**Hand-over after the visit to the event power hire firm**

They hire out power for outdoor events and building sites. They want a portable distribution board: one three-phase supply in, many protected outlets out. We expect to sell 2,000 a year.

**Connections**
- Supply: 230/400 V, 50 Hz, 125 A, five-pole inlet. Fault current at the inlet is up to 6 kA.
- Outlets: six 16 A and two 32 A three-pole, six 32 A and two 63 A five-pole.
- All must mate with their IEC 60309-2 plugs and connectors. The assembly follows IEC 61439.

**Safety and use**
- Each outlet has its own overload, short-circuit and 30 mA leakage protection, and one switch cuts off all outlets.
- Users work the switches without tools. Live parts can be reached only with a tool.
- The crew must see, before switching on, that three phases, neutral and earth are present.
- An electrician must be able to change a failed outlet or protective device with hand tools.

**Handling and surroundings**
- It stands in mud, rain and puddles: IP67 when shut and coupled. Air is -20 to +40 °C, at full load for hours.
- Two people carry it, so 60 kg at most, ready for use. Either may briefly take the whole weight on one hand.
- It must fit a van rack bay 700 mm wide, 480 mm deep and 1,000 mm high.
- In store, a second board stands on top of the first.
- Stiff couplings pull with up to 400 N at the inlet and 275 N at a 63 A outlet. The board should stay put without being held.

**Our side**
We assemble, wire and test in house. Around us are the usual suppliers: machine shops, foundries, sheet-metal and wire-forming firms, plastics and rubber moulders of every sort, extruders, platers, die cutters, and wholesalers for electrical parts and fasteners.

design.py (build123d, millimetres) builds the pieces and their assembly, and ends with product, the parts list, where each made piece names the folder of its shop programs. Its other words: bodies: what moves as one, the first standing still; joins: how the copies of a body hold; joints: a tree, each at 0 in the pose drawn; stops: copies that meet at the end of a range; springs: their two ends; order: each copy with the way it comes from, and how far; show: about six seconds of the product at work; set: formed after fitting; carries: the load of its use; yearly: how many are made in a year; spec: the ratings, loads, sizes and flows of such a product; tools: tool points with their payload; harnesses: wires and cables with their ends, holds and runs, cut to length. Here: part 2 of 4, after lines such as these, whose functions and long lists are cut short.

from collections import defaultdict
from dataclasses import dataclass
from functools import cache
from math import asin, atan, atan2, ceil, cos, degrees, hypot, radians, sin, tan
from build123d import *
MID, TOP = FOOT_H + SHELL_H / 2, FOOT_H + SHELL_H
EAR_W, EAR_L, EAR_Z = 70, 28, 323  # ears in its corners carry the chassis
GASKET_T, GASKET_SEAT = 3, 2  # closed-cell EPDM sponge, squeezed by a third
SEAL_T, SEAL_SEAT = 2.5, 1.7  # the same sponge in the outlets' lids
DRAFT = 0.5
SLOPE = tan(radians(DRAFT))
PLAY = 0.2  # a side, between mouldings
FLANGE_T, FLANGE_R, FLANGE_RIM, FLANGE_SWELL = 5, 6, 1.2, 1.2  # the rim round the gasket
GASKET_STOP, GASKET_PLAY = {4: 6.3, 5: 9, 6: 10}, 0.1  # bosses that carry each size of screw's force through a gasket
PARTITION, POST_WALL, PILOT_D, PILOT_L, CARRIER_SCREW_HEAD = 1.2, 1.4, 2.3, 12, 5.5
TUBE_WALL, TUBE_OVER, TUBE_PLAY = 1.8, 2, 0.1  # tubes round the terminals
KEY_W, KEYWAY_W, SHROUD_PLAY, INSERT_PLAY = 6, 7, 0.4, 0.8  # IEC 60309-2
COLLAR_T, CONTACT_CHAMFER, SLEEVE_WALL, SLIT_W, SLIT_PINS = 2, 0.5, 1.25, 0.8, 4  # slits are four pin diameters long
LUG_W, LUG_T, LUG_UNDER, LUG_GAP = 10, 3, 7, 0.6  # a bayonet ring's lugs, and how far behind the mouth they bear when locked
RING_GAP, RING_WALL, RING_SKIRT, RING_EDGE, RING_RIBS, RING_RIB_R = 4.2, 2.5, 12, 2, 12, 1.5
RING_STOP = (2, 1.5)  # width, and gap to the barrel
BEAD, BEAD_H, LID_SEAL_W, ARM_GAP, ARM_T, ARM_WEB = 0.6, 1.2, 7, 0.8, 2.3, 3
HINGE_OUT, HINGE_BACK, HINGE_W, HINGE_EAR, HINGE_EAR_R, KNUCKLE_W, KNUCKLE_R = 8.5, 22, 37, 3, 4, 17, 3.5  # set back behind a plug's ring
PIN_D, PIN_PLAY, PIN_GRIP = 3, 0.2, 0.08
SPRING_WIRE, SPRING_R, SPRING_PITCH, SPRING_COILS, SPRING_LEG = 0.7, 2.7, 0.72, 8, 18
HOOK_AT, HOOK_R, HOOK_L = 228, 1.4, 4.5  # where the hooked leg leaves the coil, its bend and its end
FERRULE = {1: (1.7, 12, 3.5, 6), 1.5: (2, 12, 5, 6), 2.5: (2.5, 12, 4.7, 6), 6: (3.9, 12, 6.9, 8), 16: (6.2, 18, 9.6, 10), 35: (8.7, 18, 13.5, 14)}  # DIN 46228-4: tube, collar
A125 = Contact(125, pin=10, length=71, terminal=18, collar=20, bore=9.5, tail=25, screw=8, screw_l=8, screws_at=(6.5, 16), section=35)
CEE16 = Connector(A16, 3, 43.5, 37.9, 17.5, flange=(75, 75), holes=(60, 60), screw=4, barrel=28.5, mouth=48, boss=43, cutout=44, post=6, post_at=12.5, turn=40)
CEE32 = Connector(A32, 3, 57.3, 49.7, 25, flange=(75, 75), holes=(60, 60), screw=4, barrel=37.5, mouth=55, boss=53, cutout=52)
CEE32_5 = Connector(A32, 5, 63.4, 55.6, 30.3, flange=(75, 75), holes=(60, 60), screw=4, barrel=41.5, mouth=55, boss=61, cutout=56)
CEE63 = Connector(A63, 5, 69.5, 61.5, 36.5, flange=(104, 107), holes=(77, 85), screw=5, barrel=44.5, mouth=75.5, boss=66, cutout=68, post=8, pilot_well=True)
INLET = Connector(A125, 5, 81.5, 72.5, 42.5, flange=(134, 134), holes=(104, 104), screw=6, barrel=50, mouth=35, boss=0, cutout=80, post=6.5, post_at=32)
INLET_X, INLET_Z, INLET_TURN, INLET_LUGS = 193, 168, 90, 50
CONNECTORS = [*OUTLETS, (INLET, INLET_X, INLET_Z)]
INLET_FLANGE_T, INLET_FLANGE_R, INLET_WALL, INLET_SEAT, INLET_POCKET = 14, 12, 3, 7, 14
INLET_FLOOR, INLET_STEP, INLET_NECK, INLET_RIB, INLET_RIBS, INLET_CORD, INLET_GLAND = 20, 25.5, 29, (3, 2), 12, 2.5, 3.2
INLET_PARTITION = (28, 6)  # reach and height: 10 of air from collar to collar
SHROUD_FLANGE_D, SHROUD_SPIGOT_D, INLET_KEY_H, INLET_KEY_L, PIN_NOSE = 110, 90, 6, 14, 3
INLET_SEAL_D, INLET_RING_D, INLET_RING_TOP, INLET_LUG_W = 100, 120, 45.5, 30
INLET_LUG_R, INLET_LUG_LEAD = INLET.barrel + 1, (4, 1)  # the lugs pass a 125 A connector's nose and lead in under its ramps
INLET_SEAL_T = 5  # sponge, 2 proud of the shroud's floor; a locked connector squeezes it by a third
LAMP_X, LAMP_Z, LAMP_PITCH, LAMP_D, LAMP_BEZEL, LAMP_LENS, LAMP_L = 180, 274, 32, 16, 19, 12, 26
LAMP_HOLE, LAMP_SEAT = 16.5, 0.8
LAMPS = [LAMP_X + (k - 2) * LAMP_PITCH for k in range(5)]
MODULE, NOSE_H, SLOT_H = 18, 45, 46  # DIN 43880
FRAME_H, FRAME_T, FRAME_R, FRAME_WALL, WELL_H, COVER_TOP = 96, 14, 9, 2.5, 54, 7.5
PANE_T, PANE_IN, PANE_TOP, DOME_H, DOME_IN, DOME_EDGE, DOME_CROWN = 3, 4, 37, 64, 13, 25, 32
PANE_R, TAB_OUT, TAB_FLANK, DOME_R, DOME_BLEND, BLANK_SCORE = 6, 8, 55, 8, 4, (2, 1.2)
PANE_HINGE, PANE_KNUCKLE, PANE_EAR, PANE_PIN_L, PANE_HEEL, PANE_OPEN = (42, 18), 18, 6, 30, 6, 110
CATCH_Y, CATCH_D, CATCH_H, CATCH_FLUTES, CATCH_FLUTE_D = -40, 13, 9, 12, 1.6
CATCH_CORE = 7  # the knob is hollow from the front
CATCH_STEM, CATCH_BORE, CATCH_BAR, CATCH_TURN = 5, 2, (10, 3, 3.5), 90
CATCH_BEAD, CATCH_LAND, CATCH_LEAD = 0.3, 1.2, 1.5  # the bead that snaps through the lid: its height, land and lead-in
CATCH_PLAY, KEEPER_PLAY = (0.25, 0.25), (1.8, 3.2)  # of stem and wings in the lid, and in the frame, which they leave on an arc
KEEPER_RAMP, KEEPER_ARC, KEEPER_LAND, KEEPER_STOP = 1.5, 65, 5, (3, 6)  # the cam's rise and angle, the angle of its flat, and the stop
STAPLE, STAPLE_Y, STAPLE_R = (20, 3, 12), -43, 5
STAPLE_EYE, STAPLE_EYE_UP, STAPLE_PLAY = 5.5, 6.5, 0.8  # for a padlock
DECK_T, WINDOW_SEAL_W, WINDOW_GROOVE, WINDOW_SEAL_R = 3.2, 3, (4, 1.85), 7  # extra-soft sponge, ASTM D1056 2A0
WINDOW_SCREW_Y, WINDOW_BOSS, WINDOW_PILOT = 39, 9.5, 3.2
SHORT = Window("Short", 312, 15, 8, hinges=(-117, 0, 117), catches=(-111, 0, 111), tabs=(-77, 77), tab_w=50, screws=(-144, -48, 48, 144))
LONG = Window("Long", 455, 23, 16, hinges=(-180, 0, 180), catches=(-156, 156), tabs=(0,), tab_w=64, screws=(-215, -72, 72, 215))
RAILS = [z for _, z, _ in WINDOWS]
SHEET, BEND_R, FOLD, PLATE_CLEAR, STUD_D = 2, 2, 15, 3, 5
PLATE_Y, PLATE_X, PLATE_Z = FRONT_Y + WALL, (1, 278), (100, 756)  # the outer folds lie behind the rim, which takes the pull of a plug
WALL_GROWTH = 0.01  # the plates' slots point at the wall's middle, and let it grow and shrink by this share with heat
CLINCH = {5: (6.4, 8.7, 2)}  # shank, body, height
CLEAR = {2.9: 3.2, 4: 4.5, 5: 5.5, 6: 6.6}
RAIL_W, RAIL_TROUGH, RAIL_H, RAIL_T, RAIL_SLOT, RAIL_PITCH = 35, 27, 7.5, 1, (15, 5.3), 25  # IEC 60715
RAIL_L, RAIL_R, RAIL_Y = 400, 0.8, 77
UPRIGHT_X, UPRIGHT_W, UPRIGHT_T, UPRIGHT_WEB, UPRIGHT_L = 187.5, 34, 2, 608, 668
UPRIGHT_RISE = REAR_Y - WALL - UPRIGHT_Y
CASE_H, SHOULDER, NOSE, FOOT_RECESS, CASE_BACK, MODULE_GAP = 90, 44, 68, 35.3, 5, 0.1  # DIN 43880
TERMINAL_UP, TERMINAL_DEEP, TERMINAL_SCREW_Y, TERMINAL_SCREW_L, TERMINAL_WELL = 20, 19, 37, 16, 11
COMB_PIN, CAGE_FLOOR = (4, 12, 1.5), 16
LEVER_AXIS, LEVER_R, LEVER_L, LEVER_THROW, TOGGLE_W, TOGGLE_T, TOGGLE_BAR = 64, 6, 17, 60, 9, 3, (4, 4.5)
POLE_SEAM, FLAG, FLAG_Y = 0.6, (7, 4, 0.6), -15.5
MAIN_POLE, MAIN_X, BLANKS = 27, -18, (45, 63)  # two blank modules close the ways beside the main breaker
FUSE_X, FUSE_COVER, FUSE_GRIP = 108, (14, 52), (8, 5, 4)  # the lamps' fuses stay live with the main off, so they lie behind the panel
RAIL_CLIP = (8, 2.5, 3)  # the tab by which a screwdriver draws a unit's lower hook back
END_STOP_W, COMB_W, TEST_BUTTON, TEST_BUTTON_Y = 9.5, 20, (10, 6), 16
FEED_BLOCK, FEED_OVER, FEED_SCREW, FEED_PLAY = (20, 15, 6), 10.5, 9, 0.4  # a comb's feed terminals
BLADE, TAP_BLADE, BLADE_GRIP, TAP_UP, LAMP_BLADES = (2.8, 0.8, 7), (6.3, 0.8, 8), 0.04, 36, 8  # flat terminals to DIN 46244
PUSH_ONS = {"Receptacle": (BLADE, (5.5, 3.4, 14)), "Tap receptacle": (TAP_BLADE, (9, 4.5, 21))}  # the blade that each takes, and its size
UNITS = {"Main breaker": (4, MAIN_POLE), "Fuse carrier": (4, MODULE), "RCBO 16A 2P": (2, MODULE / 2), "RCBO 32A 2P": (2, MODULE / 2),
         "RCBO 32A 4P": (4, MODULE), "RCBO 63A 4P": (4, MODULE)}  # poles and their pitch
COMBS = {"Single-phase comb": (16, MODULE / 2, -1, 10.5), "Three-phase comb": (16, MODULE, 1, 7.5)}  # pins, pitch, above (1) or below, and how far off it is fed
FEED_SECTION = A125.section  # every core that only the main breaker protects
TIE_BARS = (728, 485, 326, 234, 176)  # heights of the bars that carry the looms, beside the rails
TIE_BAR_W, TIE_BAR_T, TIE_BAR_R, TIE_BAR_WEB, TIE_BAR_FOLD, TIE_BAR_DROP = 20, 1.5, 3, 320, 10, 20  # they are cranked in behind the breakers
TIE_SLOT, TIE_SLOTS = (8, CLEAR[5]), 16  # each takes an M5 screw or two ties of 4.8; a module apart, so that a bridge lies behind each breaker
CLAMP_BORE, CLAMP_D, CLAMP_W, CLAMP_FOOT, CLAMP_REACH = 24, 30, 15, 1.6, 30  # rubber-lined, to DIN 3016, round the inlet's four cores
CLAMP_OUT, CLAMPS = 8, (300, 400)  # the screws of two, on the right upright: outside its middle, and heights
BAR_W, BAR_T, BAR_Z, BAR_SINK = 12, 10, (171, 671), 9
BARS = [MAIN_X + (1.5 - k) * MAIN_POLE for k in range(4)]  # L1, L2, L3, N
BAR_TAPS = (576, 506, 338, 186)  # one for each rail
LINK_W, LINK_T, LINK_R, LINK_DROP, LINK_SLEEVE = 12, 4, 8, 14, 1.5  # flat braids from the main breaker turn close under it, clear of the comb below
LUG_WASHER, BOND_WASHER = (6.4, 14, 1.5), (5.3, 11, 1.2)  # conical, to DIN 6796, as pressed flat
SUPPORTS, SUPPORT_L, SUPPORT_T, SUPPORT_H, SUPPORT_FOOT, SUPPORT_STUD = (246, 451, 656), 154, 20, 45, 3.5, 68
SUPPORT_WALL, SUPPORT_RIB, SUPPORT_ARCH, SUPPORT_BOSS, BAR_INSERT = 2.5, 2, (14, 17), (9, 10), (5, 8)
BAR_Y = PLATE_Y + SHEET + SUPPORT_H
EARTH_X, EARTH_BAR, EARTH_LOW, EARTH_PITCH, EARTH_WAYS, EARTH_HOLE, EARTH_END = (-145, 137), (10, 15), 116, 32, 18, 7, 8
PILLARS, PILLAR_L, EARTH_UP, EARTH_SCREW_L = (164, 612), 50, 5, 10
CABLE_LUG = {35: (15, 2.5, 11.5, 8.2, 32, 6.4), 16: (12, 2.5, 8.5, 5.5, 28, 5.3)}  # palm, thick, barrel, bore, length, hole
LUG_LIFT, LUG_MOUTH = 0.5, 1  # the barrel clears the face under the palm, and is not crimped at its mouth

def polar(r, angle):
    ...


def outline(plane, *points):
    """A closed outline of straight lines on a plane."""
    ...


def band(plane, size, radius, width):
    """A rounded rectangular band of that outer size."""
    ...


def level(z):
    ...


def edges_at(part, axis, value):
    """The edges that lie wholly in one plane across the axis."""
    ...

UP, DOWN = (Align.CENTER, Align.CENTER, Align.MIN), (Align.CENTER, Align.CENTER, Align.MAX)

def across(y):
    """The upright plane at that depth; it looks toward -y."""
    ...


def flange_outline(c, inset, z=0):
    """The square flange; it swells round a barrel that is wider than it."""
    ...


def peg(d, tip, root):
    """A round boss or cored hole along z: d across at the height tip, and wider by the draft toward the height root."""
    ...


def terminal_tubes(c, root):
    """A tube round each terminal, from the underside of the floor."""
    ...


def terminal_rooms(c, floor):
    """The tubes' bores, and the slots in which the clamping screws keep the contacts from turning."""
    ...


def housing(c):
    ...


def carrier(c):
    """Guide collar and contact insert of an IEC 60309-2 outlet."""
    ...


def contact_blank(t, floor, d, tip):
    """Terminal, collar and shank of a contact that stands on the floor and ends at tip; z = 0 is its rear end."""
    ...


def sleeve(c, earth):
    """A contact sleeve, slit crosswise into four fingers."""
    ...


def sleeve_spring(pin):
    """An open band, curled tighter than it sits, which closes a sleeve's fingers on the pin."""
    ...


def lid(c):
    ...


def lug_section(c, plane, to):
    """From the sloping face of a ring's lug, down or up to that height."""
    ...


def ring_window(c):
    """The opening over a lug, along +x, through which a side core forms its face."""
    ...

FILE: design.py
def ring(c):
    """The lid's bayonet ring, turned free."""
    inner, low, under = c.barrel + RING_GAP, c.mouth - RING_SKIRT, c.plate[1]
    top, lean = under + RING_WALL, 2 * (under - low) * SLOPE
    outer = inner + RING_WALL + lean
    with BuildPart() as part:
        eye = c.boss / 2 - BEAD + PLAY
        revolve(outline(Plane.XZ, (inner + lean, low), (outer, low), (outer - lean, top), (eye, top), (eye, under + BEAD), (eye + BEAD, under), (inner, under)), Axis.Z)
        fillet(max(edges_at(part, Axis.Z, top), key=lambda e: e.length), RING_EDGE)
        with Locations((0, 0, low)):
            with PolarLocations(outer - RING_RIB_R / 3, RING_RIBS, 180 / RING_RIBS):
                Cone(RING_RIB_R, RING_RIB_R - lean, under - low, align=UP)
        # Lugs that run under the housing's ramps
        for turn in (0, 180):
            extrude(lug_section(c, Plane.YZ.rotated((0, 0, turn)).offset(c.barrel + LUG_GAP), c.mouth - LUG_UNDER - LUG_T), RING_GAP, dir=(*polar(1, turn), 0))
        with PolarLocations(0, 2):
            add(ring_window(c), mode=Mode.SUBTRACT)
        # Two ribs meet the lid's arm, locked and free
        with BuildSketch(level(under)):
            for turn, side in ((c.turn, -1), (0, 1)):
                with Locations(Rot(0, 0, turn) * Pos(side * (KNUCKLE_W + RING_STOP[0]) / 2, ((c.barrel + RING_STOP[1]) ** 2 - (KNUCKLE_W / 2) ** 2) ** 0.5)):
                    Rectangle(RING_STOP[0], RING_GAP - LUG_GAP, align=(Align.CENTER, Align.MIN))
        extrude(amount=-LUG_UNDER, taper=DRAFT)
    return part.part


def washer(bore, outside, thick):
    with BuildPart() as part:
        with BuildSketch():
            Circle(outside / 2)
            Circle(bore / 2, mode=Mode.SUBTRACT)
        extrude(amount=thick)
    return part.part


def lid_seal(c):
    return washer(2 * (c.barrel - LID_SEAL_W), 2 * c.barrel, SEAL_T)


def flange_gasket(c):
    with BuildPart() as part:
        extrude(flange_outline(c, (INLET_WALL if c is INLET else FLANGE_RIM) + GASKET_PLAY), GASKET_T)
        Hole(c.cutout / 2)
        with Locations(*c.fixings):
            Hole((GASKET_STOP[c.screw] + GASKET_PLAY) / 2)
    return part.part


def make_housing_16a_3p():
    return housing(CEE16)


def make_housing_32a_3p():
    return housing(CEE32)


def make_housing_32a_5p():
    return housing(CEE32_5)


def make_housing_63a_5p():
    return housing(CEE63)


def make_carrier_16a_3p():
    return carrier(CEE16)


def make_carrier_32a_3p():
    return carrier(CEE32)


def make_carrier_32a_5p():
    return carrier(CEE32_5)


def make_carrier_63a_5p():
    return carrier(CEE63)


def make_lid_16a_3p():
    return lid(CEE16)


def make_lid_32a_3p():
    return lid(CEE32)


def make_lid_32a_5p():
    return lid(CEE32_5)


def make_lid_63a_5p():
    return lid(CEE63)


def make_ring_16a_3p():
    return ring(CEE16)


def make_ring_32a_3p():
    return ring(CEE32)


def make_ring_32a_5p():
    return ring(CEE32_5)


def make_ring_63a_5p():
    return ring(CEE63)


def make_lid_seal_16a_3p():
    return lid_seal(CEE16)


def make_lid_seal_32a_3p():
    return lid_seal(CEE32)


def make_lid_seal_32a_5p():
    return lid_seal(CEE32_5)


def make_lid_seal_63a_5p():
    return lid_seal(CEE63)


def make_flange_gasket_16a_3p():
    return flange_gasket(CEE16)


def make_flange_gasket_32a_3p():
    return flange_gasket(CEE32)


def make_flange_gasket_32a_5p():
    return flange_gasket(CEE32_5)


def make_flange_gasket_63a_5p():
    return flange_gasket(CEE63)


def make_live_sleeve_16a():
    return sleeve(CEE16, earth=False)


def make_earth_sleeve_16a():
    return sleeve(CEE16, earth=True)


def make_live_sleeve_32a():
    return sleeve(CEE32, earth=False)


def make_earth_sleeve_32a():
    return sleeve(CEE32, earth=True)


def make_live_sleeve_63a():
    return sleeve(CEE63, earth=False)


def make_earth_sleeve_63a():
    return sleeve(CEE63, earth=True)


def make_sleeve_spring_5():
    return sleeve_spring(5)


def make_sleeve_spring_6():
    return sleeve_spring(6)


def make_sleeve_spring_7():
    return sleeve_spring(7)


def make_sleeve_spring_8():
    return sleeve_spring(8)


def make_sleeve_spring_10():
    return sleeve_spring(10)


# The lid spring's coil lies along x; its hook rests on the lid's arm, and its leg leans against the barrel
SPRING_SPAN = hypot(SPRING_LEG, SPRING_R)
SPRING_LEAN = degrees(asin((HINGE_OUT - SPRING_WIRE / 2 - (HINGE_BACK + SPRING_LEG) * SLOPE) / SPRING_SPAN) - asin(SPRING_R / SPRING_SPAN))
SPRING_WRAP = 360 * SPRING_COILS + 180 - SPRING_LEAN - HOOK_AT
SPRING_L = SPRING_WRAP / 360 * SPRING_PITCH + SPRING_WIRE
HOOK_ROOT = Vector(SPRING_WIRE / 2, *polar(SPRING_R, HOOK_AT))
HOOK_BEND = HOOK_ROOT + Vector(0, *polar((SPRING_WIRE / 2 - HOOK_ROOT.Z) / sin(radians(HOOK_AT - 90)), HOOK_AT - 90))
LEG_ROOT = Vector(SPRING_L - SPRING_WIRE / 2, *polar(SPRING_R, 180 - SPRING_LEAN))
SPRING_TIPS = (LEG_ROOT + Vector(0, *polar(SPRING_LEG, -90 - SPRING_LEAN)), HOOK_BEND - Vector(HOOK_L, 0, 0))


def make_lid_spring():
    """Close-wound torsion spring on the hinge pin; opening the lid winds it tighter."""
    r, proud = SPRING_WIRE / 2, 0.02
    with BuildPart() as part:
        with BuildSketch(Plane.YZ.offset(-proud)):
            Circle(SPRING_R + r + proud)
            Circle(SPRING_R - r - proud, mode=Mode.SUBTRACT)
        extrude(amount=SPRING_L + 2 * proud)
        with BuildLine() as hook:
            FilletPolyline(HOOK_ROOT, HOOK_BEND, SPRING_TIPS[1], radius=HOOK_R)
        with BuildSketch(Plane(HOOK_ROOT, z_dir=HOOK_BEND - HOOK_ROOT)):
            Circle(r)
        sweep(path=hook.line)
        with BuildSketch(Plane(LEG_ROOT, z_dir=SPRING_TIPS[0] - LEG_ROOT)):
            Circle(r)
        extrude(amount=SPRING_LEG)
    return part.part


# ================================================================ Inlet: z runs out from the wall, key and earth are at -y
SHROUD_FLOOR, SHROUD_TIP = INLET.mouth - INLET_WALL, INLET.mouth + A125.length
INLET_RING_LOW = (INLET_STEP + INLET_NECK - INLET_WALL) / 2


def make_inlet_base():
    c, w = INLET, INLET_WALL
    bore = c.barrel - w
    with BuildPart() as part:
        extrude(flange_outline(c, 0), INLET_FLANGE_T, taper=2)
        fillet(edges_at(part, Axis.Z, INLET_FLANGE_T), w + 1)
        extrude(flange_outline(c, w), INLET_FLANGE_T - w, taper=2, mode=Mode.SUBTRACT)
        # The neck presses the gasket and carries the ring; the pins stand on its floor
        add(peg(2 * c.barrel - PLAY, INLET_NECK, INLET_FLANGE_T))
        add(peg(2 * c.barrel - PLAY, GASKET_SEAT, INLET_FLANGE_T - w))
        with BuildSketch(level(INLET_FLANGE_T)):
            with PolarLocations(c.barrel - 1, INLET_RIBS):
                Rectangle(INLET_RIB[0] + 1, INLET_RIB[1], align=(Align.MIN, Align.CENTER))
        extrude(amount=INLET_STEP - INLET_FLANGE_T, taper=1)
        add(peg(2 * bore, INLET_FLOOR, INLET_NECK), mode=Mode.SUBTRACT)
        add(peg(2 * bore, INLET_FLOOR - w, 0), mode=Mode.SUBTRACT)
        # Partitions between the pins' collars
        with BuildSketch(level(INLET_FLOOR)):
            with PolarLocations(INLET_PARTITION[0] / 2, c.poles, 90):
                Rectangle(INLET_PARTITION[0], PARTITION + PLAY)
        extrude(amount=INLET_PARTITION[1], taper=1)
        # Sunk seats for the flange screws
        with Locations(*c.fixings):
            add(peg(INLET_POCKET + 4, INLET_SEAT - w, INLET_FLANGE_T - w))
            add(peg(INLET_POCKET, GASKET_SEAT, INLET_SEAT - w))
            add(peg(GASKET_STOP[c.screw], 0, GASKET_SEAT))
            add(peg(INLET_POCKET, INLET_SEAT, INLET_FLANGE_T), mode=Mode.SUBTRACT)
            Hole(CLEAR[c.screw] / 2)
        add(terminal_tubes(c, INLET_FLOOR - w))
        add(terminal_rooms(c, INLET_FLOOR), mode=Mode.SUBTRACT)
        with Locations(*c.posts):
            Hole(CLEAR[2.9] / 2)
    return part.part


def make_inlet_shroud():
    """Shroud and key of an IEC 60309-2 inlet, 125 A."""
    c, w, tip, spigot = INLET, INLET_WALL, SHROUD_TIP, SHROUD_SPIGOT_D / 2
    inside, outside, lean = c.shroud_in / 2, c.shroud / 2, (tip - SHROUD_FLOOR) * SLOPE / 2
    pilot, gland = c.barrel - w - PLAY / 2, INLET_FLOOR + INLET_GLAND
    with BuildPart() as part:
        revolve(outline(Plane.XZ, (0, SHROUD_FLOOR), (inside + 1, SHROUD_FLOOR), (inside + 2, INLET_NECK), (spigot - TUBE_WALL - PLAY, INLET_NECK),
                        (spigot - TUBE_WALL, INLET_FLOOR), (spigot - 0.3, INLET_FLOOR), (spigot, INLET_FLOOR + 0.6), (spigot, gland), (pilot - 0.3, gland), (pilot, INLET_NECK),
                        (SHROUD_FLANGE_D / 2, INLET_NECK), (SHROUD_FLANGE_D / 2, SHROUD_FLOOR), (outside + lean, SHROUD_FLOOR), (outside - lean, tip - 1),
                        (outside - lean - 1, tip), (inside + lean, tip), (inside - lean, c.mouth), (0, c.mouth)), Axis.Z)
        # Notches that let the ring's lugs pass
        with BuildSketch(level(INLET_NECK)):
            Rectangle(INLET_RING_D, INLET_LUG_W + 1, rotation=INLET_LUGS - INLET_TURN)
            Circle(INLET_LUG_R - 2 * PLAY, mode=Mode.SUBTRACT)
        extrude(amount=w, mode=Mode.SUBTRACT)
        with BuildSketch(level(tip - INLET_KEY_L)):
            with Locations((0, 1 - outside)):
                Rectangle(KEY_W, INLET_KEY_H + 1, align=(Align.CENTER, Align.MAX))
        key = extrude(amount=INLET_KEY_L - 1.5, taper=DRAFT)
        chamfer(part.edges().sort_by_distance(key.edges().group_by(Axis.Z)[-1].sort_by(Axis.Y)[0].center())[0], INLET_KEY_H / 2)
        # Bosses that guide the pins and hold their collars down, and posts for the base's screws
        for k, spot in enumerate(c.pins):
            with Locations(spot):
                add(peg(A125.pin_d(k == 0) + 2 * (TUBE_WALL + PLAY), INLET_FLOOR + COLLAR_T, SHROUD_FLOOR))
                add(peg(A125.pin_d(k == 0) + 2 * TUBE_PLAY, c.mouth, INLET_FLOOR), mode=Mode.SUBTRACT)
        with Locations(*c.posts):
            add(peg(c.post, INLET_FLOOR, SHROUD_FLOOR))
            add(peg(PILOT_D - PILOT_L * SLOPE, SHROUD_FLOOR, INLET_FLOOR), mode=Mode.SUBTRACT)
    return part.part


def inlet_lug_rooms():
    """What lies under the inlet ring's two lugs; it opens through the ring's rear flange."""
    face, half = INLET_RING_TOP - LUG_T, INLET_LUG_W / 2
    lean = 4 * (face - INLET_RING_LOW) * SLOPE
    with BuildPart() as part:
        for turn in (0, 180):
            side = outline(Plane.YZ.rotated((0, 0, turn)).offset(INLET_LUG_R - 6), (-half - lean, INLET_RING_LOW), (half + lean, INLET_RING_LOW),
                           (half, face + INLET_LUG_LEAD[1]), (half - INLET_LUG_LEAD[0], face), (-half, face))
            extrude(side, INLET_LUG_W, dir=(*polar(1, turn), 0))
        add(peg(INLET_RING_D - 2 * INLET_WALL - 1, INLET_RING_TOP, INLET_RING_LOW), mode=Mode.INTERSECT)
    return part.part


def make_inlet_ring():
    low, top, outer, w = INLET_RING_LOW, INLET_RING_TOP, INLET_RING_D / 2, INLET_WALL
    lean, eye = (top - low) * SLOPE, INLET.barrel + PLAY
    with BuildPart() as part:
        revolve(outline(Plane.XZ, (eye, low), (outer - lean, low), (outer, top), (outer - w, top), (outer - w - lean, low + w), (eye, low + w)), Axis.Z)
        fillet(max(edges_at(part, Axis.Z, low), key=lambda e: e.length), RING_EDGE)
        with BuildSketch(level(low)):
            Circle(outer - w + PLAY)
            Circle(INLET_LUG_R, mode=Mode.SUBTRACT)
            Rectangle(INLET_RING_D, INLET_LUG_W, mode=Mode.INTERSECT)
        extrude(amount=top - low)
        add(inlet_lug_rooms(), mode=Mode.SUBTRACT)
    return part.part


def pin_tip(earth):
    return SHROUD_TIP - (0.5 if earth else 1.5)


def inlet_pin(earth):
    """A contact pin with its terminal; z = 0 is its rear end."""
    with BuildPart() as part:
        add(contact_blank(A125, INLET_FLOOR, A125.pin_d(earth), pin_tip(earth)))
        fillet(edges_at(part, Axis.Z, A125.tail + pin_tip(earth)), PIN_NOSE)
    return part.part


def make_live_pin():
    return inlet_pin(earth=False)


def make_earth_pin():
    return inlet_pin(earth=True)


def make_inlet_seal():
    return washer(INLET.shroud + 1, INLET_SEAL_D, INLET_SEAL_T)


def make_inlet_gasket():
    return flange_gasket(INLET)


# ================================================================ Windows: z runs out from the panel, the hinges are at +y
def keyholes(w, stem_play, wing_play):
    with BuildSketch(level(FRAME_T)) as sketch:
        with Locations(*w.locks):
            Circle((CATCH_STEM + stem_play) / 2)
            Rectangle(CATCH_BAR[0] + 4 * PLAY, CATCH_BAR[1] + wing_play)
    return sketch.sketch


def keeper_ramp():
    """One of the two helical cams under a keyhole, along which a wing of the catch draws the lid in; z = 0 is the deck's underside."""
    inner, outer = CATCH_STEM / 2, CATCH_BAR[0] / 2 + PLAY
    with BuildPart() as part:
        with BuildLine() as path:
            Helix(KEEPER_RAMP * 360 / KEEPER_ARC, KEEPER_RAMP, outer)
        sweep(outline(Plane.XZ, (inner, 0), (outer, 0), (outer, -DECK_T), (inner, -DECK_T)), path.line, is_frenet=True)
        split(bisect_by=Plane.XY)
    return part.part


def staple_eye():
    with BuildPart() as part:
        with BuildSketch(across(STAPLE_Y)):
            with Locations((0, FRAME_T + STAPLE_EYE_UP)):
                Circle(STAPLE_EYE / 2)
        extrude(amount=STAPLE[1], both=True)
    return part.part


def staple():
    """The lug that stands up through a lid's tab and takes a padlock."""
    with BuildPart() as part:
        with BuildSketch(level(FRAME_T)):
            with Locations((0, STAPLE_Y)):
                Rectangle(*STAPLE[:2])
        extrude(amount=STAPLE[2], taper=1)
        fillet(part.faces().sort_by(Axis.Z)[-1].edges().filter_by(Axis.Y), STAPLE_R)
        add(staple_eye(), mode=Mode.SUBTRACT)
    return part.part


def pin_rooms(w, d, way, length, *offsets):
    """Slots that hold a hinge pin from one side, open upward (way 1) or downward; by turns they close round it."""
    hy, hz = PANE_HINGE
    far = hz + way * (hz - FRAME_T + DECK_T)
    with BuildSketch(Plane.YZ) as slot:
        with BuildLine():
            seat = ThreePointArc((hy - d / 2, hz), (hy, hz - way * d / 2), (hy + d / 2, hz))
            Polyline(seat @ 0, (hy - d / 2 - PLAY, far), (hy + d / 2 + PLAY, far), seat @ 1)
        make_face()
    with BuildPart() as part:
        for x in w.hinges:
            for offset in offsets:
                extrude(Pos(x + offset, 0, 0) * slot.sketch, length / 2, both=True)
    return part.part


EAR_X = (PANE_KNUCKLE + PANE_EAR) / 2 + 2 * PLAY


def frame_pin_rooms(w, way):
    x = EAR_X + way * PANE_EAR / 4
    return pin_rooms(w, PIN_D - PIN_GRIP, way, PANE_EAR / 2, -x, x)


def lid_pin_rooms(w, way):
    third = PANE_KNUCKLE / 3
    return pin_rooms(w, PIN_D + PIN_PLAY, way, third, *((0,) if way > 0 else (-third, third)))


def window_frame(w):
    t, well, room = FRAME_WALL, [v + 1 for v in w.well], WINDOW_GROOVE[0] - WINDOW_SEAL_W
    with BuildPart() as part:
        with BuildSketch():
            RectangleRounded(w.length, FRAME_H, FRAME_R)
        extrude(amount=FRAME_T, taper=1)
        fillet(edges_at(part, Axis.Z, FRAME_T), 2)
        with BuildSketch():
            RectangleRounded(w.length - 2 * t, FRAME_H - 2 * t, FRAME_R - t)
        extrude(amount=FRAME_T - DECK_T, taper=1, mode=Mode.SUBTRACT)
        # The well, whose wall presses the gasket and whose floor covers the terminals
        with BuildSketch(level(FRAME_T - DECK_T)):
            RectangleRounded(well[0] + 2 * t, well[1] + 2 * t, 2 * t)
        extrude(amount=GASKET_SEAT + DECK_T - FRAME_T, taper=1)
        for z, to in ((FRAME_T, COVER_TOP), (GASKET_SEAT, COVER_TOP - t)):
            with BuildSketch(level(z)):
                RectangleRounded(*well, t)
            extrude(amount=to - z, taper=1, mode=Mode.SUBTRACT)
        Box(w.open_ways * MODULE + 1, SLOT_H, FRAME_T, align=UP, mode=Mode.SUBTRACT)
        # Break-out blanks, half a module each
        with BuildSketch(level(COVER_TOP)):
            with Locations(*[(side * (w.open_ways + k) * MODULE / 2, 0) for side in (-1, 1) for k in range(1, w.ways - w.open_ways)]):
                Rectangle(BLANK_SCORE[0], SLOT_H)
        extrude(amount=-BLANK_SCORE[1], mode=Mode.SUBTRACT)
        extrude(band(level(FRAME_T), [v + room for v in w.seal], WINDOW_SEAL_R + room / 2, WINDOW_GROOVE[0]), -WINDOW_GROOVE[1], mode=Mode.SUBTRACT)
        with Locations(*w.fixings):
            add(peg(WINDOW_BOSS, GASKET_SEAT, FRAME_T - DECK_T))
            add(peg(GASKET_STOP[4], 0, GASKET_SEAT))
            add(peg(CLEAR[4], GASKET_SEAT, 0), mode=Mode.SUBTRACT)
            add(peg(WINDOW_PILOT, FRAME_T - 0.6 * DECK_T, GASKET_SEAT), mode=Mode.SUBTRACT)
        # Keyholes for the catches, with two cams under each, and a stop that the wings meet both locked and free
        extrude(keyholes(w, *KEEPER_PLAY), -DECK_T, mode=Mode.SUBTRACT)
        ramp = keeper_ramp()
        with Locations(*[(x, y, FRAME_T - DECK_T) for x, y in w.locks]):
            with PolarLocations(0, 2, 90 + KEEPER_LAND):
                add(ramp, mode=Mode.SUBTRACT)
        with BuildSketch(level(FRAME_T - DECK_T)):
            with Locations(*w.locks):
                with Locations((CATCH_BAR[1] / 2, CATCH_BAR[1] / 2)):
                    Rectangle(*KEEPER_STOP, align=Align.MIN)
                Circle(CATCH_STEM / 2 + 1, mode=Mode.SUBTRACT)
        extrude(amount=-LUG_T)
        add(Pos(w.tabs[0], 0, 0) * staple())
        with BuildSketch(*[Plane.YZ.offset(x + side * EAR_X) for x in w.hinges for side in (-1, 1)]):
            with BuildLine():
                crown = CenterArc(PANE_HINGE, KNUCKLE_R, 3, 174)
                Polyline(crown @ 0, crown @ 0 + polar(5, -87), crown @ 1 + polar(5, -93), crown @ 1)
            make_face()
        extrude(amount=PANE_EAR / 2, both=True)
        for way in (-1, 1):
            add(frame_pin_rooms(w, way), mode=Mode.SUBTRACT)
    return part.part


def window_lid(w):
    t, low, (hy, hz) = PANE_T, -FRAME_H / 2 + 1, PANE_HINGE
    with BuildPart() as part:
        with BuildSketch(level(FRAME_T)) as brim:
            with Locations((0, (PANE_TOP + low) / 2)):
                Rectangle(w.length - 2 * PANE_IN, PANE_TOP - low)
            with Locations(*[(x, low) for x in w.tabs]):
                Trapezoid(w.tab_w, TAB_OUT, TAB_FLANK, rotation=180, align=(Align.CENTER, Align.MIN))
            fillet(brim.vertices(), PANE_R)
        extrude(amount=t)
        add(dome_form(w, 0))
        add(dome_form(w, t), mode=Mode.SUBTRACT)
        # Knuckles, each with a heel that meets the frame when the lid is open
        heel = PANE_OPEN - degrees(asin((hz - FRAME_T) / PANE_HEEL))
        with BuildSketch(*[Plane.YZ.offset(x) for x in w.hinges]):
            Polygon((DOME_H / 2 - 1, FRAME_T), (PANE_TOP, FRAME_T), (hy, hz - 3), (hy, hz), (DOME_H / 2 - 1, hz - 1), align=None)
            with Locations(PANE_HINGE):
                Circle(KNUCKLE_R)
                Polygon(polar(3, heel - 50), polar(PANE_HEEL, heel), polar(PANE_HEEL - 0.5, heel + 15), polar(3, heel + 60), align=None)
        extrude(amount=PANE_KNUCKLE / 2, both=True)
        for way in (-1, 1):
            add(lid_pin_rooms(w, way), mode=Mode.SUBTRACT)
        extrude(keyholes(w, *CATCH_PLAY), t, mode=Mode.SUBTRACT)
        with BuildSketch(level(FRAME_T)):
            with Locations((w.tabs[0], STAPLE_Y)):
                RectangleRounded(STAPLE[0] + 2 * STAPLE_PLAY, STAPLE[1] + 2 * STAPLE_PLAY, STAPLE_PLAY)
        extrude(amount=t, mode=Mode.SUBTRACT)
    return part.part


def dome_form(w, inset):
    half = DOME_H / 2 - inset
    with BuildPart() as form:
        with BuildSketch(level(FRAME_T)):
            RectangleRounded(w.length - 2 * (DOME_IN + inset), 2 * half, DOME_R - inset)
        extrude(amount=DOME_CROWN, taper=3)
        with BuildSketch(Plane.YZ):
            with BuildLine():
                edge = DOME_EDGE - inset
                ThreePointArc((-DOME_H / 2 - 1, edge), (0, DOME_CROWN - inset), (DOME_H / 2 + 1, edge))
                Polyline((DOME_H / 2 + 1, edge), (DOME_H / 2 + 1, 0), (-DOME_H / 2 - 1, 0), (-DOME_H / 2 - 1, edge))
            make_face()
        extrude(amount=w.length, both=True, mode=Mode.INTERSECT)
        fillet(form.faces().sort_by(Axis.Z)[-1].edges(), DOME_BLEND - inset)
    return form.part


def make_window_catch():
    """A fluted quarter-turn catch: a bead keeps it in the lid, and its two round-backed wings ride on the frame's cams."""
    (long, wide, high), r, grip, bead = CATCH_BAR, CATCH_STEM / 2, PANE_T + DECK_T, -PANE_T - PLAY
    end = -grip - high
    with BuildPart() as wings:
        with BuildSketch(Plane.XZ):
            with BuildLine():
                back = CenterArc((0, -grip - wide / 2), wide / 2, 0, 180)
                Polyline(back @ 1, (-wide / 2, end), (wide / 2, end), back @ 0)
            make_face()
        extrude(amount=long, both=True)
        Cylinder(long / 2, -end, align=DOWN, mode=Mode.INTERSECT)
    with BuildPart() as part:
        add(peg(CATCH_D, CATCH_H, 0))
        chamfer(edges_at(part, Axis.Z, CATCH_H), 1)
        with PolarLocations(CATCH_D / 2 + CATCH_FLUTE_D / 4, CATCH_FLUTES, 180 / CATCH_FLUTES):
            add(peg(CATCH_FLUTE_D, 0, CATCH_H), mode=Mode.SUBTRACT)
        revolve(outline(Plane.XZ, (0, 0), (r, 0), (r, bead), (r + CATCH_BEAD, bead), (r + CATCH_BEAD, bead - CATCH_LAND),
                        (r, bead - CATCH_LAND - CATCH_LEAD), (r, end), (0, end)), Axis.Z)
        add(wings.part)
        add(peg(CATCH_CORE, PANE_T, CATCH_H), mode=Mode.SUBTRACT)
        add(peg(CATCH_BORE, 0, end), mode=Mode.SUBTRACT)
    return part.part


def window_seal(w):
    with BuildPart() as part:
        extrude(band(Plane.XY, w.seal, WINDOW_SEAL_R, WINDOW_SEAL_W), GASKET_T)
    return part.part


def window_gasket(w):
    inset = FRAME_WALL + PLAY
    with BuildPart() as part:
        with BuildSketch():
            RectangleRounded(w.length - 2 * inset, FRAME_H - 2 * inset, FRAME_R - inset)
            RectangleRounded(*w.well, FRAME_WALL, mode=Mode.SUBTRACT)
            with Locations(*w.fixings):
                Circle((GASKET_STOP[4] + GASKET_PLAY) / 2, mode=Mode.SUBTRACT)
        extrude(amount=GASKET_T)
    return part.part


def make_short_window_frame():
    return window_frame(SHORT)


def make_long_window_frame():
    return window_frame(LONG)


def make_short_window_lid():
    return window_lid(SHORT)


def make_long_window_lid():
    return window_lid(LONG)


def make_short_window_seal():
    return window_seal(SHORT)


def make_long_window_seal():
    return window_seal(LONG)


def make_short_window_gasket():
    return window_gasket(SHORT)


def make_long_window_gasket():
    return window_gasket(LONG)


# ================================================================ Backing plates, chassis and bars
STUDS = [*[(MAIN_X + side * SUPPORT_STUD, z) for side in (-1, 1) for z in SUPPORTS], *[(x, z) for x in EARTH_X for z in PILLARS]]


def folded(plane, thick, radius, *points):
    """The section of a bent sheet whose middle runs through the points."""
    with BuildSketch(plane) as sketch:
        with BuildLine():
            FilletPolyline(*points, radius=radius + thick / 2)
        trace(line_width=thick)
    return sketch.sketch


def plate_holes(side):
    """Openings for the connectors, slots for their screws and for the lamps, and the holes of the studs."""
    slots = [*[(x + u, z + v, CLEAR[c.screw]) for c, x, z in CONNECTORS for u, v in c.fixings], *[(x, LAMP_Z, LAMP_HOLE) for x in LAMPS]]
    with BuildSketch() as holes:
        for c, x, z in CONNECTORS:
            if x * side > 0:
                with Locations((x, z)):
                    Circle(c.cutout / 2 + PLATE_CLEAR)
        for x, z, wide in slots:
            if x * side > 0:
                with Locations((x, z)):
                    SlotCenterToCenter(ceil(2 * WALL_GROWTH * hypot(x, z - MID)), wide, rotation=degrees(atan2(z - MID, x)))
        with Locations(*[p for p in STUDS if p[0] * side > 0]):
            Circle(STUD_D / 2)
    return holes.sketch


def backing_plate(side):
    """z = 0 lies on the inside of the socket wall."""
    near, far = side * (PLATE_X[0] + SHEET / 2), side * (PLATE_X[1] - SHEET / 2)
    with BuildPart() as part:
        section = folded(Plane.XZ.offset(-PLATE_Z[0]), SHEET, BEND_R, (near, -FOLD), (near, -SHEET / 2), (far, -SHEET / 2), (far, -FOLD))
        extrude(section, PLATE_Z[1] - PLATE_Z[0], dir=(0, 1, 0))
        extrude(plate_holes(side), -SHEET, mode=Mode.SUBTRACT)
    return part.part


def make_left_backing_plate():
    return backing_plate(-1)


def make_right_backing_plate():
    return backing_plate(1)


CLAMP_HOLES = [(-CLAMP_OUT, z - MID) for z in CLAMPS]
WEB_HOLES = [(0, z - MID) for z in (*RAILS, *TIE_BARS, MID)]  # for rails, tie bars and the earth lug


def make_upright():
    """A channel whose ends are cranked up to the body's ears; the rails lie on z = 0."""
    t, web, foot, edge = UPRIGHT_T, UPRIGHT_WEB / 2, UPRIGHT_RISE - UPRIGHT_T / 2, UPRIGHT_W / 2 + 1.5 * UPRIGHT_T
    with BuildPart() as part:
        extrude(folded(Plane.YZ, t, t, (-UPRIGHT_L / 2, foot), (-web, foot), (-web, -t / 2), (web, -t / 2), (web, foot), (UPRIGHT_L / 2, foot)), UPRIGHT_W / 2, both=True)
        extrude(folded(Plane.XZ, t, t, (-edge, -FOLD), (-edge, -t / 2), (edge, -t / 2), (edge, -FOLD)), web - FOLD, both=True)
        with Locations(*WEB_HOLES, *CLAMP_HOLES, (0, -EAR_Z), (0, EAR_Z)):
            Hole(CLINCH[5][0] / 2)
    return part.part


def make_tie_bar():
    """A slotted channel whose cranked ends lie on the uprights at z = 0; its folds point away from the looms, which pass over their bends."""
    t, web, end = TIE_BAR_T, TIE_BAR_WEB / 2, RAIL_L / 2
    low, lip, edge = t / 2 - TIE_BAR_DROP, TIE_BAR_FOLD - TIE_BAR_DROP, TIE_BAR_W / 2 + 1.5 * t
    with BuildPart() as part:
        extrude(folded(Plane.XZ, t, t, (-end, t / 2), (-web, t / 2), (-web, low), (web, low), (web, t / 2), (end, t / 2)), TIE_BAR_W / 2, both=True)
        extrude(folded(Plane.YZ, t, t, (-edge, lip), (-edge, low), (edge, low), (edge, lip)), TIE_SLOTS * MODULE / 2, both=True)
        fillet(part.edges().filter_by(GeomType.LINE).filter_by(lambda e: abs(e.length - t) < 1e-3 and e.center().Z > low + t), TIE_BAR_R)
        with BuildSketch():
            with GridLocations(MODULE, 0, TIE_SLOTS, 1):
                SlotOverall(*TIE_SLOT)
            with GridLocations(2 * UPRIGHT_X, 0, 2, 1):
                SlotOverall(*TIE_SLOT)
        extrude(amount=TIE_BAR_DROP, both=True, mode=Mode.SUBTRACT)
    return part.part


def make_rail():
    """Top-hat rail 35 x 7.5 to IEC 60715."""
    x, low, high = (RAIL_TROUGH - RAIL_T) / 2, RAIL_T / 2, RAIL_H - RAIL_T / 2
    with BuildPart() as part:
        extrude(folded(Plane.YZ, RAIL_T, RAIL_R, (-RAIL_W / 2, high), (-x, high), (-x, low), (x, low), (x, high), (RAIL_W / 2, high)), RAIL_L / 2, both=True)
        with BuildSketch():
            with GridLocations(RAIL_PITCH, 0, RAIL_L // RAIL_PITCH, 1):
                SlotOverall(*RAIL_SLOT)
        extrude(amount=RAIL_T, mode=Mode.SUBTRACT)
    return part.part

def make_busbar():
    """y is the height above the floor; the lugs lie on z = 0."""
    with BuildPart() as part:
        with Locations((0, sum(BAR_Z) / 2)):
            Box(BAR_W, BAR_Z[1] - BAR_Z[0], BAR_T, align=DOWN)
        with Locations(*[(0, z) for z in BAR_TAPS]):
            Hole(3)
        with Locations(*[(0, z) for z in SUPPORTS]):
            CounterSinkHole(CLEAR[4] / 2, BAR_SINK / 2, counter_sink_angle=90)
    return part.part


def support_arch():
    """The arch in which a support straddles the backing plates' inner folds."""
    half, high = SUPPORT_ARCH[0] / 2, SUPPORT_ARCH[1]
    return outline(Plane.XZ, (MAIN_X - half - 1, 0), (MAIN_X + half + 1, 0), (MAIN_X + half, high), (MAIN_X - half, high))


def make_bar_support():
    """A hollow bridge; ribs on its top hold the four bars apart against the forces of a short circuit."""
    top, w, span = SUPPORT_H - BAR_T, SUPPORT_WALL, 4 * MAIN_POLE
    seats = [(x - MAIN_X, 0) for x in BARS]
    with BuildPart() as part:
        with BuildSketch():
            RectangleRounded(SUPPORT_L, SUPPORT_T + w, 2 * w)
        extrude(amount=SUPPORT_FOOT, taper=1)
        with BuildSketch():
            RectangleRounded(span, SUPPORT_T, 1.5 * w)
        extrude(amount=top, taper=1)
        with BuildSketch():
            RectangleRounded(span - 2 * w, SUPPORT_T - 2 * w, w / 2)
        extrude(amount=top - w, taper=1, mode=Mode.SUBTRACT)
        with BuildSketch(level(top - w)):
            Rectangle(SUPPORT_RIB, SUPPORT_T - w - 1)
        extrude(amount=w - top, taper=DRAFT)
        with BuildSketch(level(top)):
            with Locations(*seats):
                with GridLocations(BAR_W + SUPPORT_RIB + 4 * PLAY, 0, 2, 1):
                    Rectangle(SUPPORT_RIB, SUPPORT_T - 2 * w)
        extrude(amount=BAR_T / 2, taper=1)
        with Locations(*seats):
            add(peg(SUPPORT_BOSS[0], top - SUPPORT_BOSS[1] - SUPPORT_RIB, top - w))
            add(peg(BAR_INSERT[0] - 2 * SUPPORT_BOSS[1] * SLOPE, top - SUPPORT_BOSS[1], top), mode=Mode.SUBTRACT)
        extrude(support_arch(), SUPPORT_T, both=True, mode=Mode.SUBTRACT)
        with GridLocations(2 * SUPPORT_STUD, 0, 2, 1):
            Hole(CLEAR[5] / 2)
    return part.part


def way_z(k):
    return EARTH_LOW + k * EARTH_PITCH


def make_earth_bar():
    """y is the height above the floor; the pillars end at z = 0."""
    ways = [way_z(k) for k in range(EARTH_WAYS)]
    with BuildPart() as part:
        with Locations((0, (ways[0] + ways[-1]) / 2)):
            Box(EARTH_BAR[0], ways[-1] - ways[0] + 2 * EARTH_END, EARTH_BAR[1], align=UP)
        with Locations(*[(0, z, EARTH_UP) for z in ways]):
            Cylinder(EARTH_HOLE / 2, EARTH_BAR[0], rotation=(0, 90, 0), mode=Mode.SUBTRACT)
            Cylinder(2.5, EARTH_BAR[1], align=UP, mode=Mode.SUBTRACT)
        with Locations(*[(0, z) for z in PILLARS]):
            Hole(CLEAR[5] / 2)
    return part.part


# ================================================================ Bought units: z = 0 lies on the rail's lips
def rail_foot():
    """The recess and hooks of a foot for 35 mm rail (IEC 60715), as the section that is cut away."""
    half, hook = FOOT_RECESS / 2, RAIL_W / 2 - 1.2
    return outline(Plane.YZ, (-half, 0), (-half, -1.15), (-hook, -1.15), (-hook, -2), (-half, -CASE_BACK),
                   (half, -CASE_BACK), (hook, -2), (hook, -1.15), (half, -1.15), (half, 0))


def terminal_screw(pitch):
    return 3 if pitch < MODULE else 5


def terminal_spots(poles, pitch):
    return [((k - (poles - 1) / 2) * pitch, side * TERMINAL_SCREW_Y) for k in range(poles) for side in (-1, 1)]


def cage_floor(pitch):
    return CAGE_FLOOR - 2 * (pitch > MODULE)


def toggles(piece):
    """Each pole has its toggle; phase and neutral in one module share theirs."""
    poles, pitch = UNITS[piece]
    return [((k - (poles - 1) / 2) * pitch, 0) for k in range(poles)] if pitch >= MODULE else [(0, 0)]


def module_form(width, nose=True):
    """The outline of DIN 43880 on its foot."""
    with BuildPart() as part:
        with BuildSketch(Plane.YZ) as side:
            with Locations((0, -CASE_BACK)):
                Rectangle(CASE_H, SHOULDER + CASE_BACK, align=(Align.CENTER, Align.MIN))
            if nose:
                Rectangle(NOSE_H, NOSE, align=(Align.CENTER, Align.MIN))
            chamfer(side.vertices().group_by(Axis.Y)[-1], 1.5)
        extrude(amount=width / 2, both=True)
        extrude(rail_foot(), width, both=True, mode=Mode.SUBTRACT)
    return part.part


def modular_case(piece):
    poles, pitch = UNITS[piece]
    width = poles * pitch - MODULE_GAP
    with BuildPart() as part:
        add(module_form(width, nose=piece != "Fuse carrier"))
        with BuildSketch(level(-CASE_BACK)):
            with Locations((0, -CASE_H / 2)):
                Rectangle(*RAIL_CLIP[:2], align=(Align.CENTER, Align.MAX))
                Rectangle(RAIL_CLIP[0] / 2, RAIL_CLIP[1], mode=Mode.SUBTRACT)
        extrude(amount=RAIL_CLIP[2])
        with Locations((0, 0, cage_floor(pitch))):
            with GridLocations(pitch, CASE_H, poles, 2):
                Box(max(pitch / 2, 5.5), 2 * TERMINAL_DEEP, pitch / 3 + 4, align=UP, mode=Mode.SUBTRACT)
        with Locations((0, 0, SHOULDER)):
            with GridLocations(pitch, 2 * TERMINAL_SCREW_Y, poles, 2):
                CounterBoreHole(terminal_screw(pitch) / 2, terminal_screw(pitch) + 0.2, TERMINAL_WELL, SHOULDER - TERMINAL_UP)
        if poles > 2:
            with BuildSketch(*[Plane.YZ.offset((k - poles / 2) * pitch) for k in range(1, poles)]):
                with Locations((0, NOSE)):
                    Rectangle(NOSE_H, 2 * POLE_SEAM)
                with Locations((0, SHOULDER)):
                    with GridLocations(CASE_H, 0, 2, 1):
                        Rectangle(CASE_H - NOSE_H, 2 * POLE_SEAM)
            extrude(amount=POLE_SEAM / 2, both=True, mode=Mode.SUBTRACT)
        if piece == "Fuse carrier":
            # A flush cover with a finger notch lies over each 10 x 38 cartridge
            seam = band(level(SHOULDER), FUSE_COVER, 2 * POLE_SEAM, POLE_SEAM)
            for x, _ in toggles(piece):
                extrude(Pos(x, 0) * seam, -POLE_SEAM, mode=Mode.SUBTRACT)
                with Locations((x, FUSE_COVER[1] / 2, SHOULDER)):
                    Box(*FUSE_GRIP, align=DOWN, mode=Mode.SUBTRACT)
        else:
            with Locations(*toggles(piece)):
                with Locations((0, 0, LEVER_AXIS)):
                    Cylinder(LEVER_R + PLAY, TOGGLE_W + 2 * PLAY, rotation=(0, 90, 0), mode=Mode.SUBTRACT)
                with Locations((0, FLAG_Y, NOSE)):
                    Box(*FLAG, align=DOWN, mode=Mode.SUBTRACT)
        if piece.startswith("RCBO"):
            with BuildSketch(level(NOSE)):
                with Locations(((MODULE - width) / 2, TEST_BUTTON_Y)):
                    SlotOverall(*TEST_BUTTON)
            extrude(amount=2.5)
        if piece == "Main breaker":
            # Voltage taps on the supply side, for the lamps
            with Locations(Plane((0, CASE_H / 2, TAP_UP), x_dir=(1, 0, 0), z_dir=(0, 1, 0))):
                with GridLocations(pitch, 0, poles, 1):
                    Box(*TAP_BLADE, align=UP)
    return part.part


def modular_lever(piece):
    """The toggles and their tie bar, about their own axis and pointing along z."""
    spots = toggles(piece)
    with BuildPart() as part:
        with BuildSketch(*[Plane.YZ.offset(x) for x, _ in spots]):
            Circle(LEVER_R)
            Rectangle(TOGGLE_T, LEVER_L - TOGGLE_BAR[1] / 2, align=(Align.CENTER, Align.MIN))
        extrude(amount=TOGGLE_W / 2, both=True)
        with BuildSketch(Plane.YZ):
            with Locations((0, LEVER_L)):
                RectangleRounded(*TOGGLE_BAR, 1, align=(Align.CENTER, Align.MAX))
        extrude(amount=spots[-1][0] + MODULE / 2 - 2, both=True)
    return part.part


def make_end_stop():
    with BuildPart() as part:
        extrude(outline(Plane.YZ, (-22, -CASE_BACK), (22, -CASE_BACK), (22, 18), (12, 28), (-12, 28), (-22, 18)), END_STOP_W / 2, both=True)
        extrude(rail_foot(), END_STOP_W, both=True, mode=Mode.SUBTRACT)
    return part.part


def feed_terminals(piece):
    """The mouths of a comb's feed terminals, one in line with each busbar and clear of the breakers' rail clips; their screws stand along y."""
    way, off = COMBS[piece][2:]
    return [Pos(-x, way * off, -COMB_W / 2 - FEED_BLOCK[2]) * Rot(0, 0, 90 - 90 * way) for x in BARS]


def comb(piece):
    """A four-pole comb that lies above or below its breakers."""
    pins, pitch, way, off = COMBS[piece]
    high = off + FEED_OVER
    with BuildPart() as part:
        with Locations((0, way * high / 2)):
            Box(pins * pitch, high, COMB_W)
        with Locations((0, -way * COMB_PIN[1] / 2, CAGE_FLOOR - TERMINAL_UP)):
            with GridLocations(pitch, 0, pins, 1):
                Box(*COMB_PIN, align=UP)
        with Locations(*feed_terminals(piece)):
            Box(*FEED_BLOCK, align=UP)
            with Locations((0, FEED_PLAY)):
                Cylinder(FERRULE[FEED_SECTION][0] / 2 + FEED_PLAY, TERMINAL_DEEP, align=UP, mode=Mode.SUBTRACT)
            with Locations((0, 0, FEED_SCREW)):
                Cylinder(3, high, rotation=(-90, 0, 0), align=UP, mode=Mode.SUBTRACT)
    return part.part


def cable_lug(section):
    """A tubular lug, crimped full of its strands up to its mouth: the palm lies on z = 0, the barrel points along y."""
    palm, thick, barrel, bore, length, hole = CABLE_LUG[section]
    with BuildPart() as part:
        with BuildSketch():
            Circle(palm / 2)
            Rectangle(palm, length / 2, align=(Align.CENTER, Align.MIN))
            Circle(hole / 2, mode=Mode.SUBTRACT)
        extrude(amount=thick)
        with Locations(Plane((0, length, barrel / 2 + LUG_LIFT), z_dir=(0, -1, 0))):
            Cylinder(barrel / 2, length / 2 + 3, align=UP)
            Cylinder(bore / 2, LUG_MOUTH, align=UP, mode=Mode.SUBTRACT)
    return part.part


def make_main_link():
    """An insulated copper braid with solid ends: the palm lies on a busbar at z = 0, the other end points along y into the main breaker."""
    mouth, low = RAILS[1] - CASE_H / 2 - BAR_TAPS[1], LINK_T / 2
    run, high = mouth - LINK_DROP, RAIL_Y + cage_floor(MAIN_POLE) - BAR_Y + low
    with BuildPart() as part:
        extrude(folded(Plane.YZ, LINK_T, LINK_R, (LUG_WASHER[1] / 2, low), (run, low), (run, high), (mouth + TERMINAL_DEEP - 1, high)), LINK_W / 2, both=True)
        with Locations((0, run, (low + high) / 2)):
            Box(LINK_W + 2 * LINK_SLEEVE, LINK_T + 2 * LINK_SLEEVE, high - low - 2 * (LINK_R + LINK_T))
        Cylinder(LUG_WASHER[0] / 2, LINK_T, align=UP, mode=Mode.SUBTRACT)
    return part.part


def ferrule(section):
    """A wire's end sleeve, crimped full of its strands: the tube points along z, the collar takes the insulation."""
    d, length, collar, collar_l = FERRULE[section]
    with BuildPart() as part:
        revolve(outline(Plane.XZ, (0, length), (d / 2, length), (d / 2, 0), (collar / 2, -collar_l / 3), (collar / 2, -collar_l),
                        (collar / 2 - 0.3, -collar_l), (collar / 2 - 0.3, -collar_l / 3), (0, -collar_l / 3)), Axis.Z)
    return part.part


def push_on(piece):
    """An insulated push-on terminal; its mouth is at z = 0."""
    (wide, thick, long), size = PUSH_ONS[piece]
    with BuildPart() as part:
        with BuildSketch():
            RectangleRounded(*size[:2], 1)
        extrude(amount=size[2])
        Box(wide, thick - BLADE_GRIP, long, align=UP, mode=Mode.SUBTRACT)
    return part.part


def make_cable_clamp():
    """A P-clip: its doubled foot lies on z = 0 under the screw, and the loom runs along y through its lined loop."""
    with BuildPart() as part:
        with BuildSketch():
            Circle(CLAMP_W / 2)
            Rectangle(CLAMP_REACH, CLAMP_W, align=(Align.MAX, Align.CENTER))
            Circle(CLEAR[5] / 2, mode=Mode.SUBTRACT)
        extrude(amount=CLAMP_FOOT)
        with BuildSketch(Plane.XZ):
            with Locations((-CLAMP_REACH, CLAMP_FOOT - CLAMP_D / 2)):
                Circle(CLAMP_D / 2)
                Circle(CLAMP_BORE / 2, mode=Mode.SUBTRACT)
        extrude(amount=CLAMP_W / 2, both=True)
    return part.part


def make_lamp_barrel():
    with BuildPart() as part:
        revolve(outline(Plane.XZ, (0, -LAMP_L), (6.5, -LAMP_L), (6.5, -18), (LAMP_D / 2, -18), (LAMP_D / 2, 0), (LAMP_BEZEL / 2, 0),
                        (LAMP_BEZEL / 2, 1), (LAMP_LENS / 2 + 1, 3), (LAMP_LENS / 2, 3), (LAMP_LENS / 2, 0), (0, 0)), Axis.Z)
        with Locations((0, 0, -LAMP_L)):
            with GridLocations(0, LAMP_BLADES, 1, 2):
                Box(*BLADE, align=DOWN)
    return part.part


def make_lamp_lens():
    with BuildPart() as part:
        Cylinder(LAMP_LENS / 2, 6, align=UP)
        fillet(edges_at(part, Axis.Z, 6), 2.9)
    return part.part


# ================================================================ Standard parts
def pan_screw(d, length, head, high):
    with BuildPart() as part:
        Cylinder(head / 2, high, align=UP)
        fillet(edges_at(part, Axis.Z, high), high / 2)
        Cylinder(d / 2, length, align=DOWN)
        with BuildSketch(level(high)):
            Rectangle(d, d / 5)
            Rectangle(d / 5, d)
        extrude(amount=-high / 2, mode=Mode.SUBTRACT)
    return part.part


def button_screw(d, length):
    high = 0.55 * d
    with BuildPart() as part:
        Cylinder(1.9 * d / 2, high, align=UP)
        fillet(edges_at(part, Axis.Z, high), high - 0.5)
        Cylinder(d / 2, length, align=DOWN)
        with BuildSketch(level(high)):
            RegularPolygon(d / 3, 6, major_radius=False)
        extrude(amount=-d / 3, mode=Mode.SUBTRACT)
    return part.part


def countersunk_screw(d, length, head_d):
    head = head_d / 2
    with BuildPart() as part:
        revolve(outline(Plane.XZ, (0, 0), (head, 0), (d / 2, d / 2 - head), (d / 2, -length), (0, -length)), Axis.Z)
        with BuildSketch():
            RegularPolygon(0.3 * d, 6, major_radius=False)
        extrude(amount=-0.4 * d, mode=Mode.SUBTRACT)
    return part.part


def set_screw(d, length):
    with BuildPart() as part:
        Cylinder(d / 2, length, align=DOWN)
        with BuildSketch():
            RegularPolygon(d / 4, 6, major_radius=False)
        extrude(amount=-0.4 * length, mode=Mode.SUBTRACT)
    return part.part


def hexagon(flats, high, bore=0, shank=(0, 0)):
    with BuildPart() as part:
        with BuildSketch():
            RegularPolygon(flats / 2, 6, major_radius=False)
        extrude(amount=high)
        if bore:
            Hole(bore / 2)
        else:
            Cylinder(shank[0] / 2, shank[1], align=DOWN)
    return part.part


def clinch_nut(d):
    shank, body, high = CLINCH[d]
    with BuildPart() as part:
        Cylinder(body / 2, high, align=UP)
        Cylinder(shank / 2, 0.9, align=DOWN)
        Hole(d / 2)
    return part.part
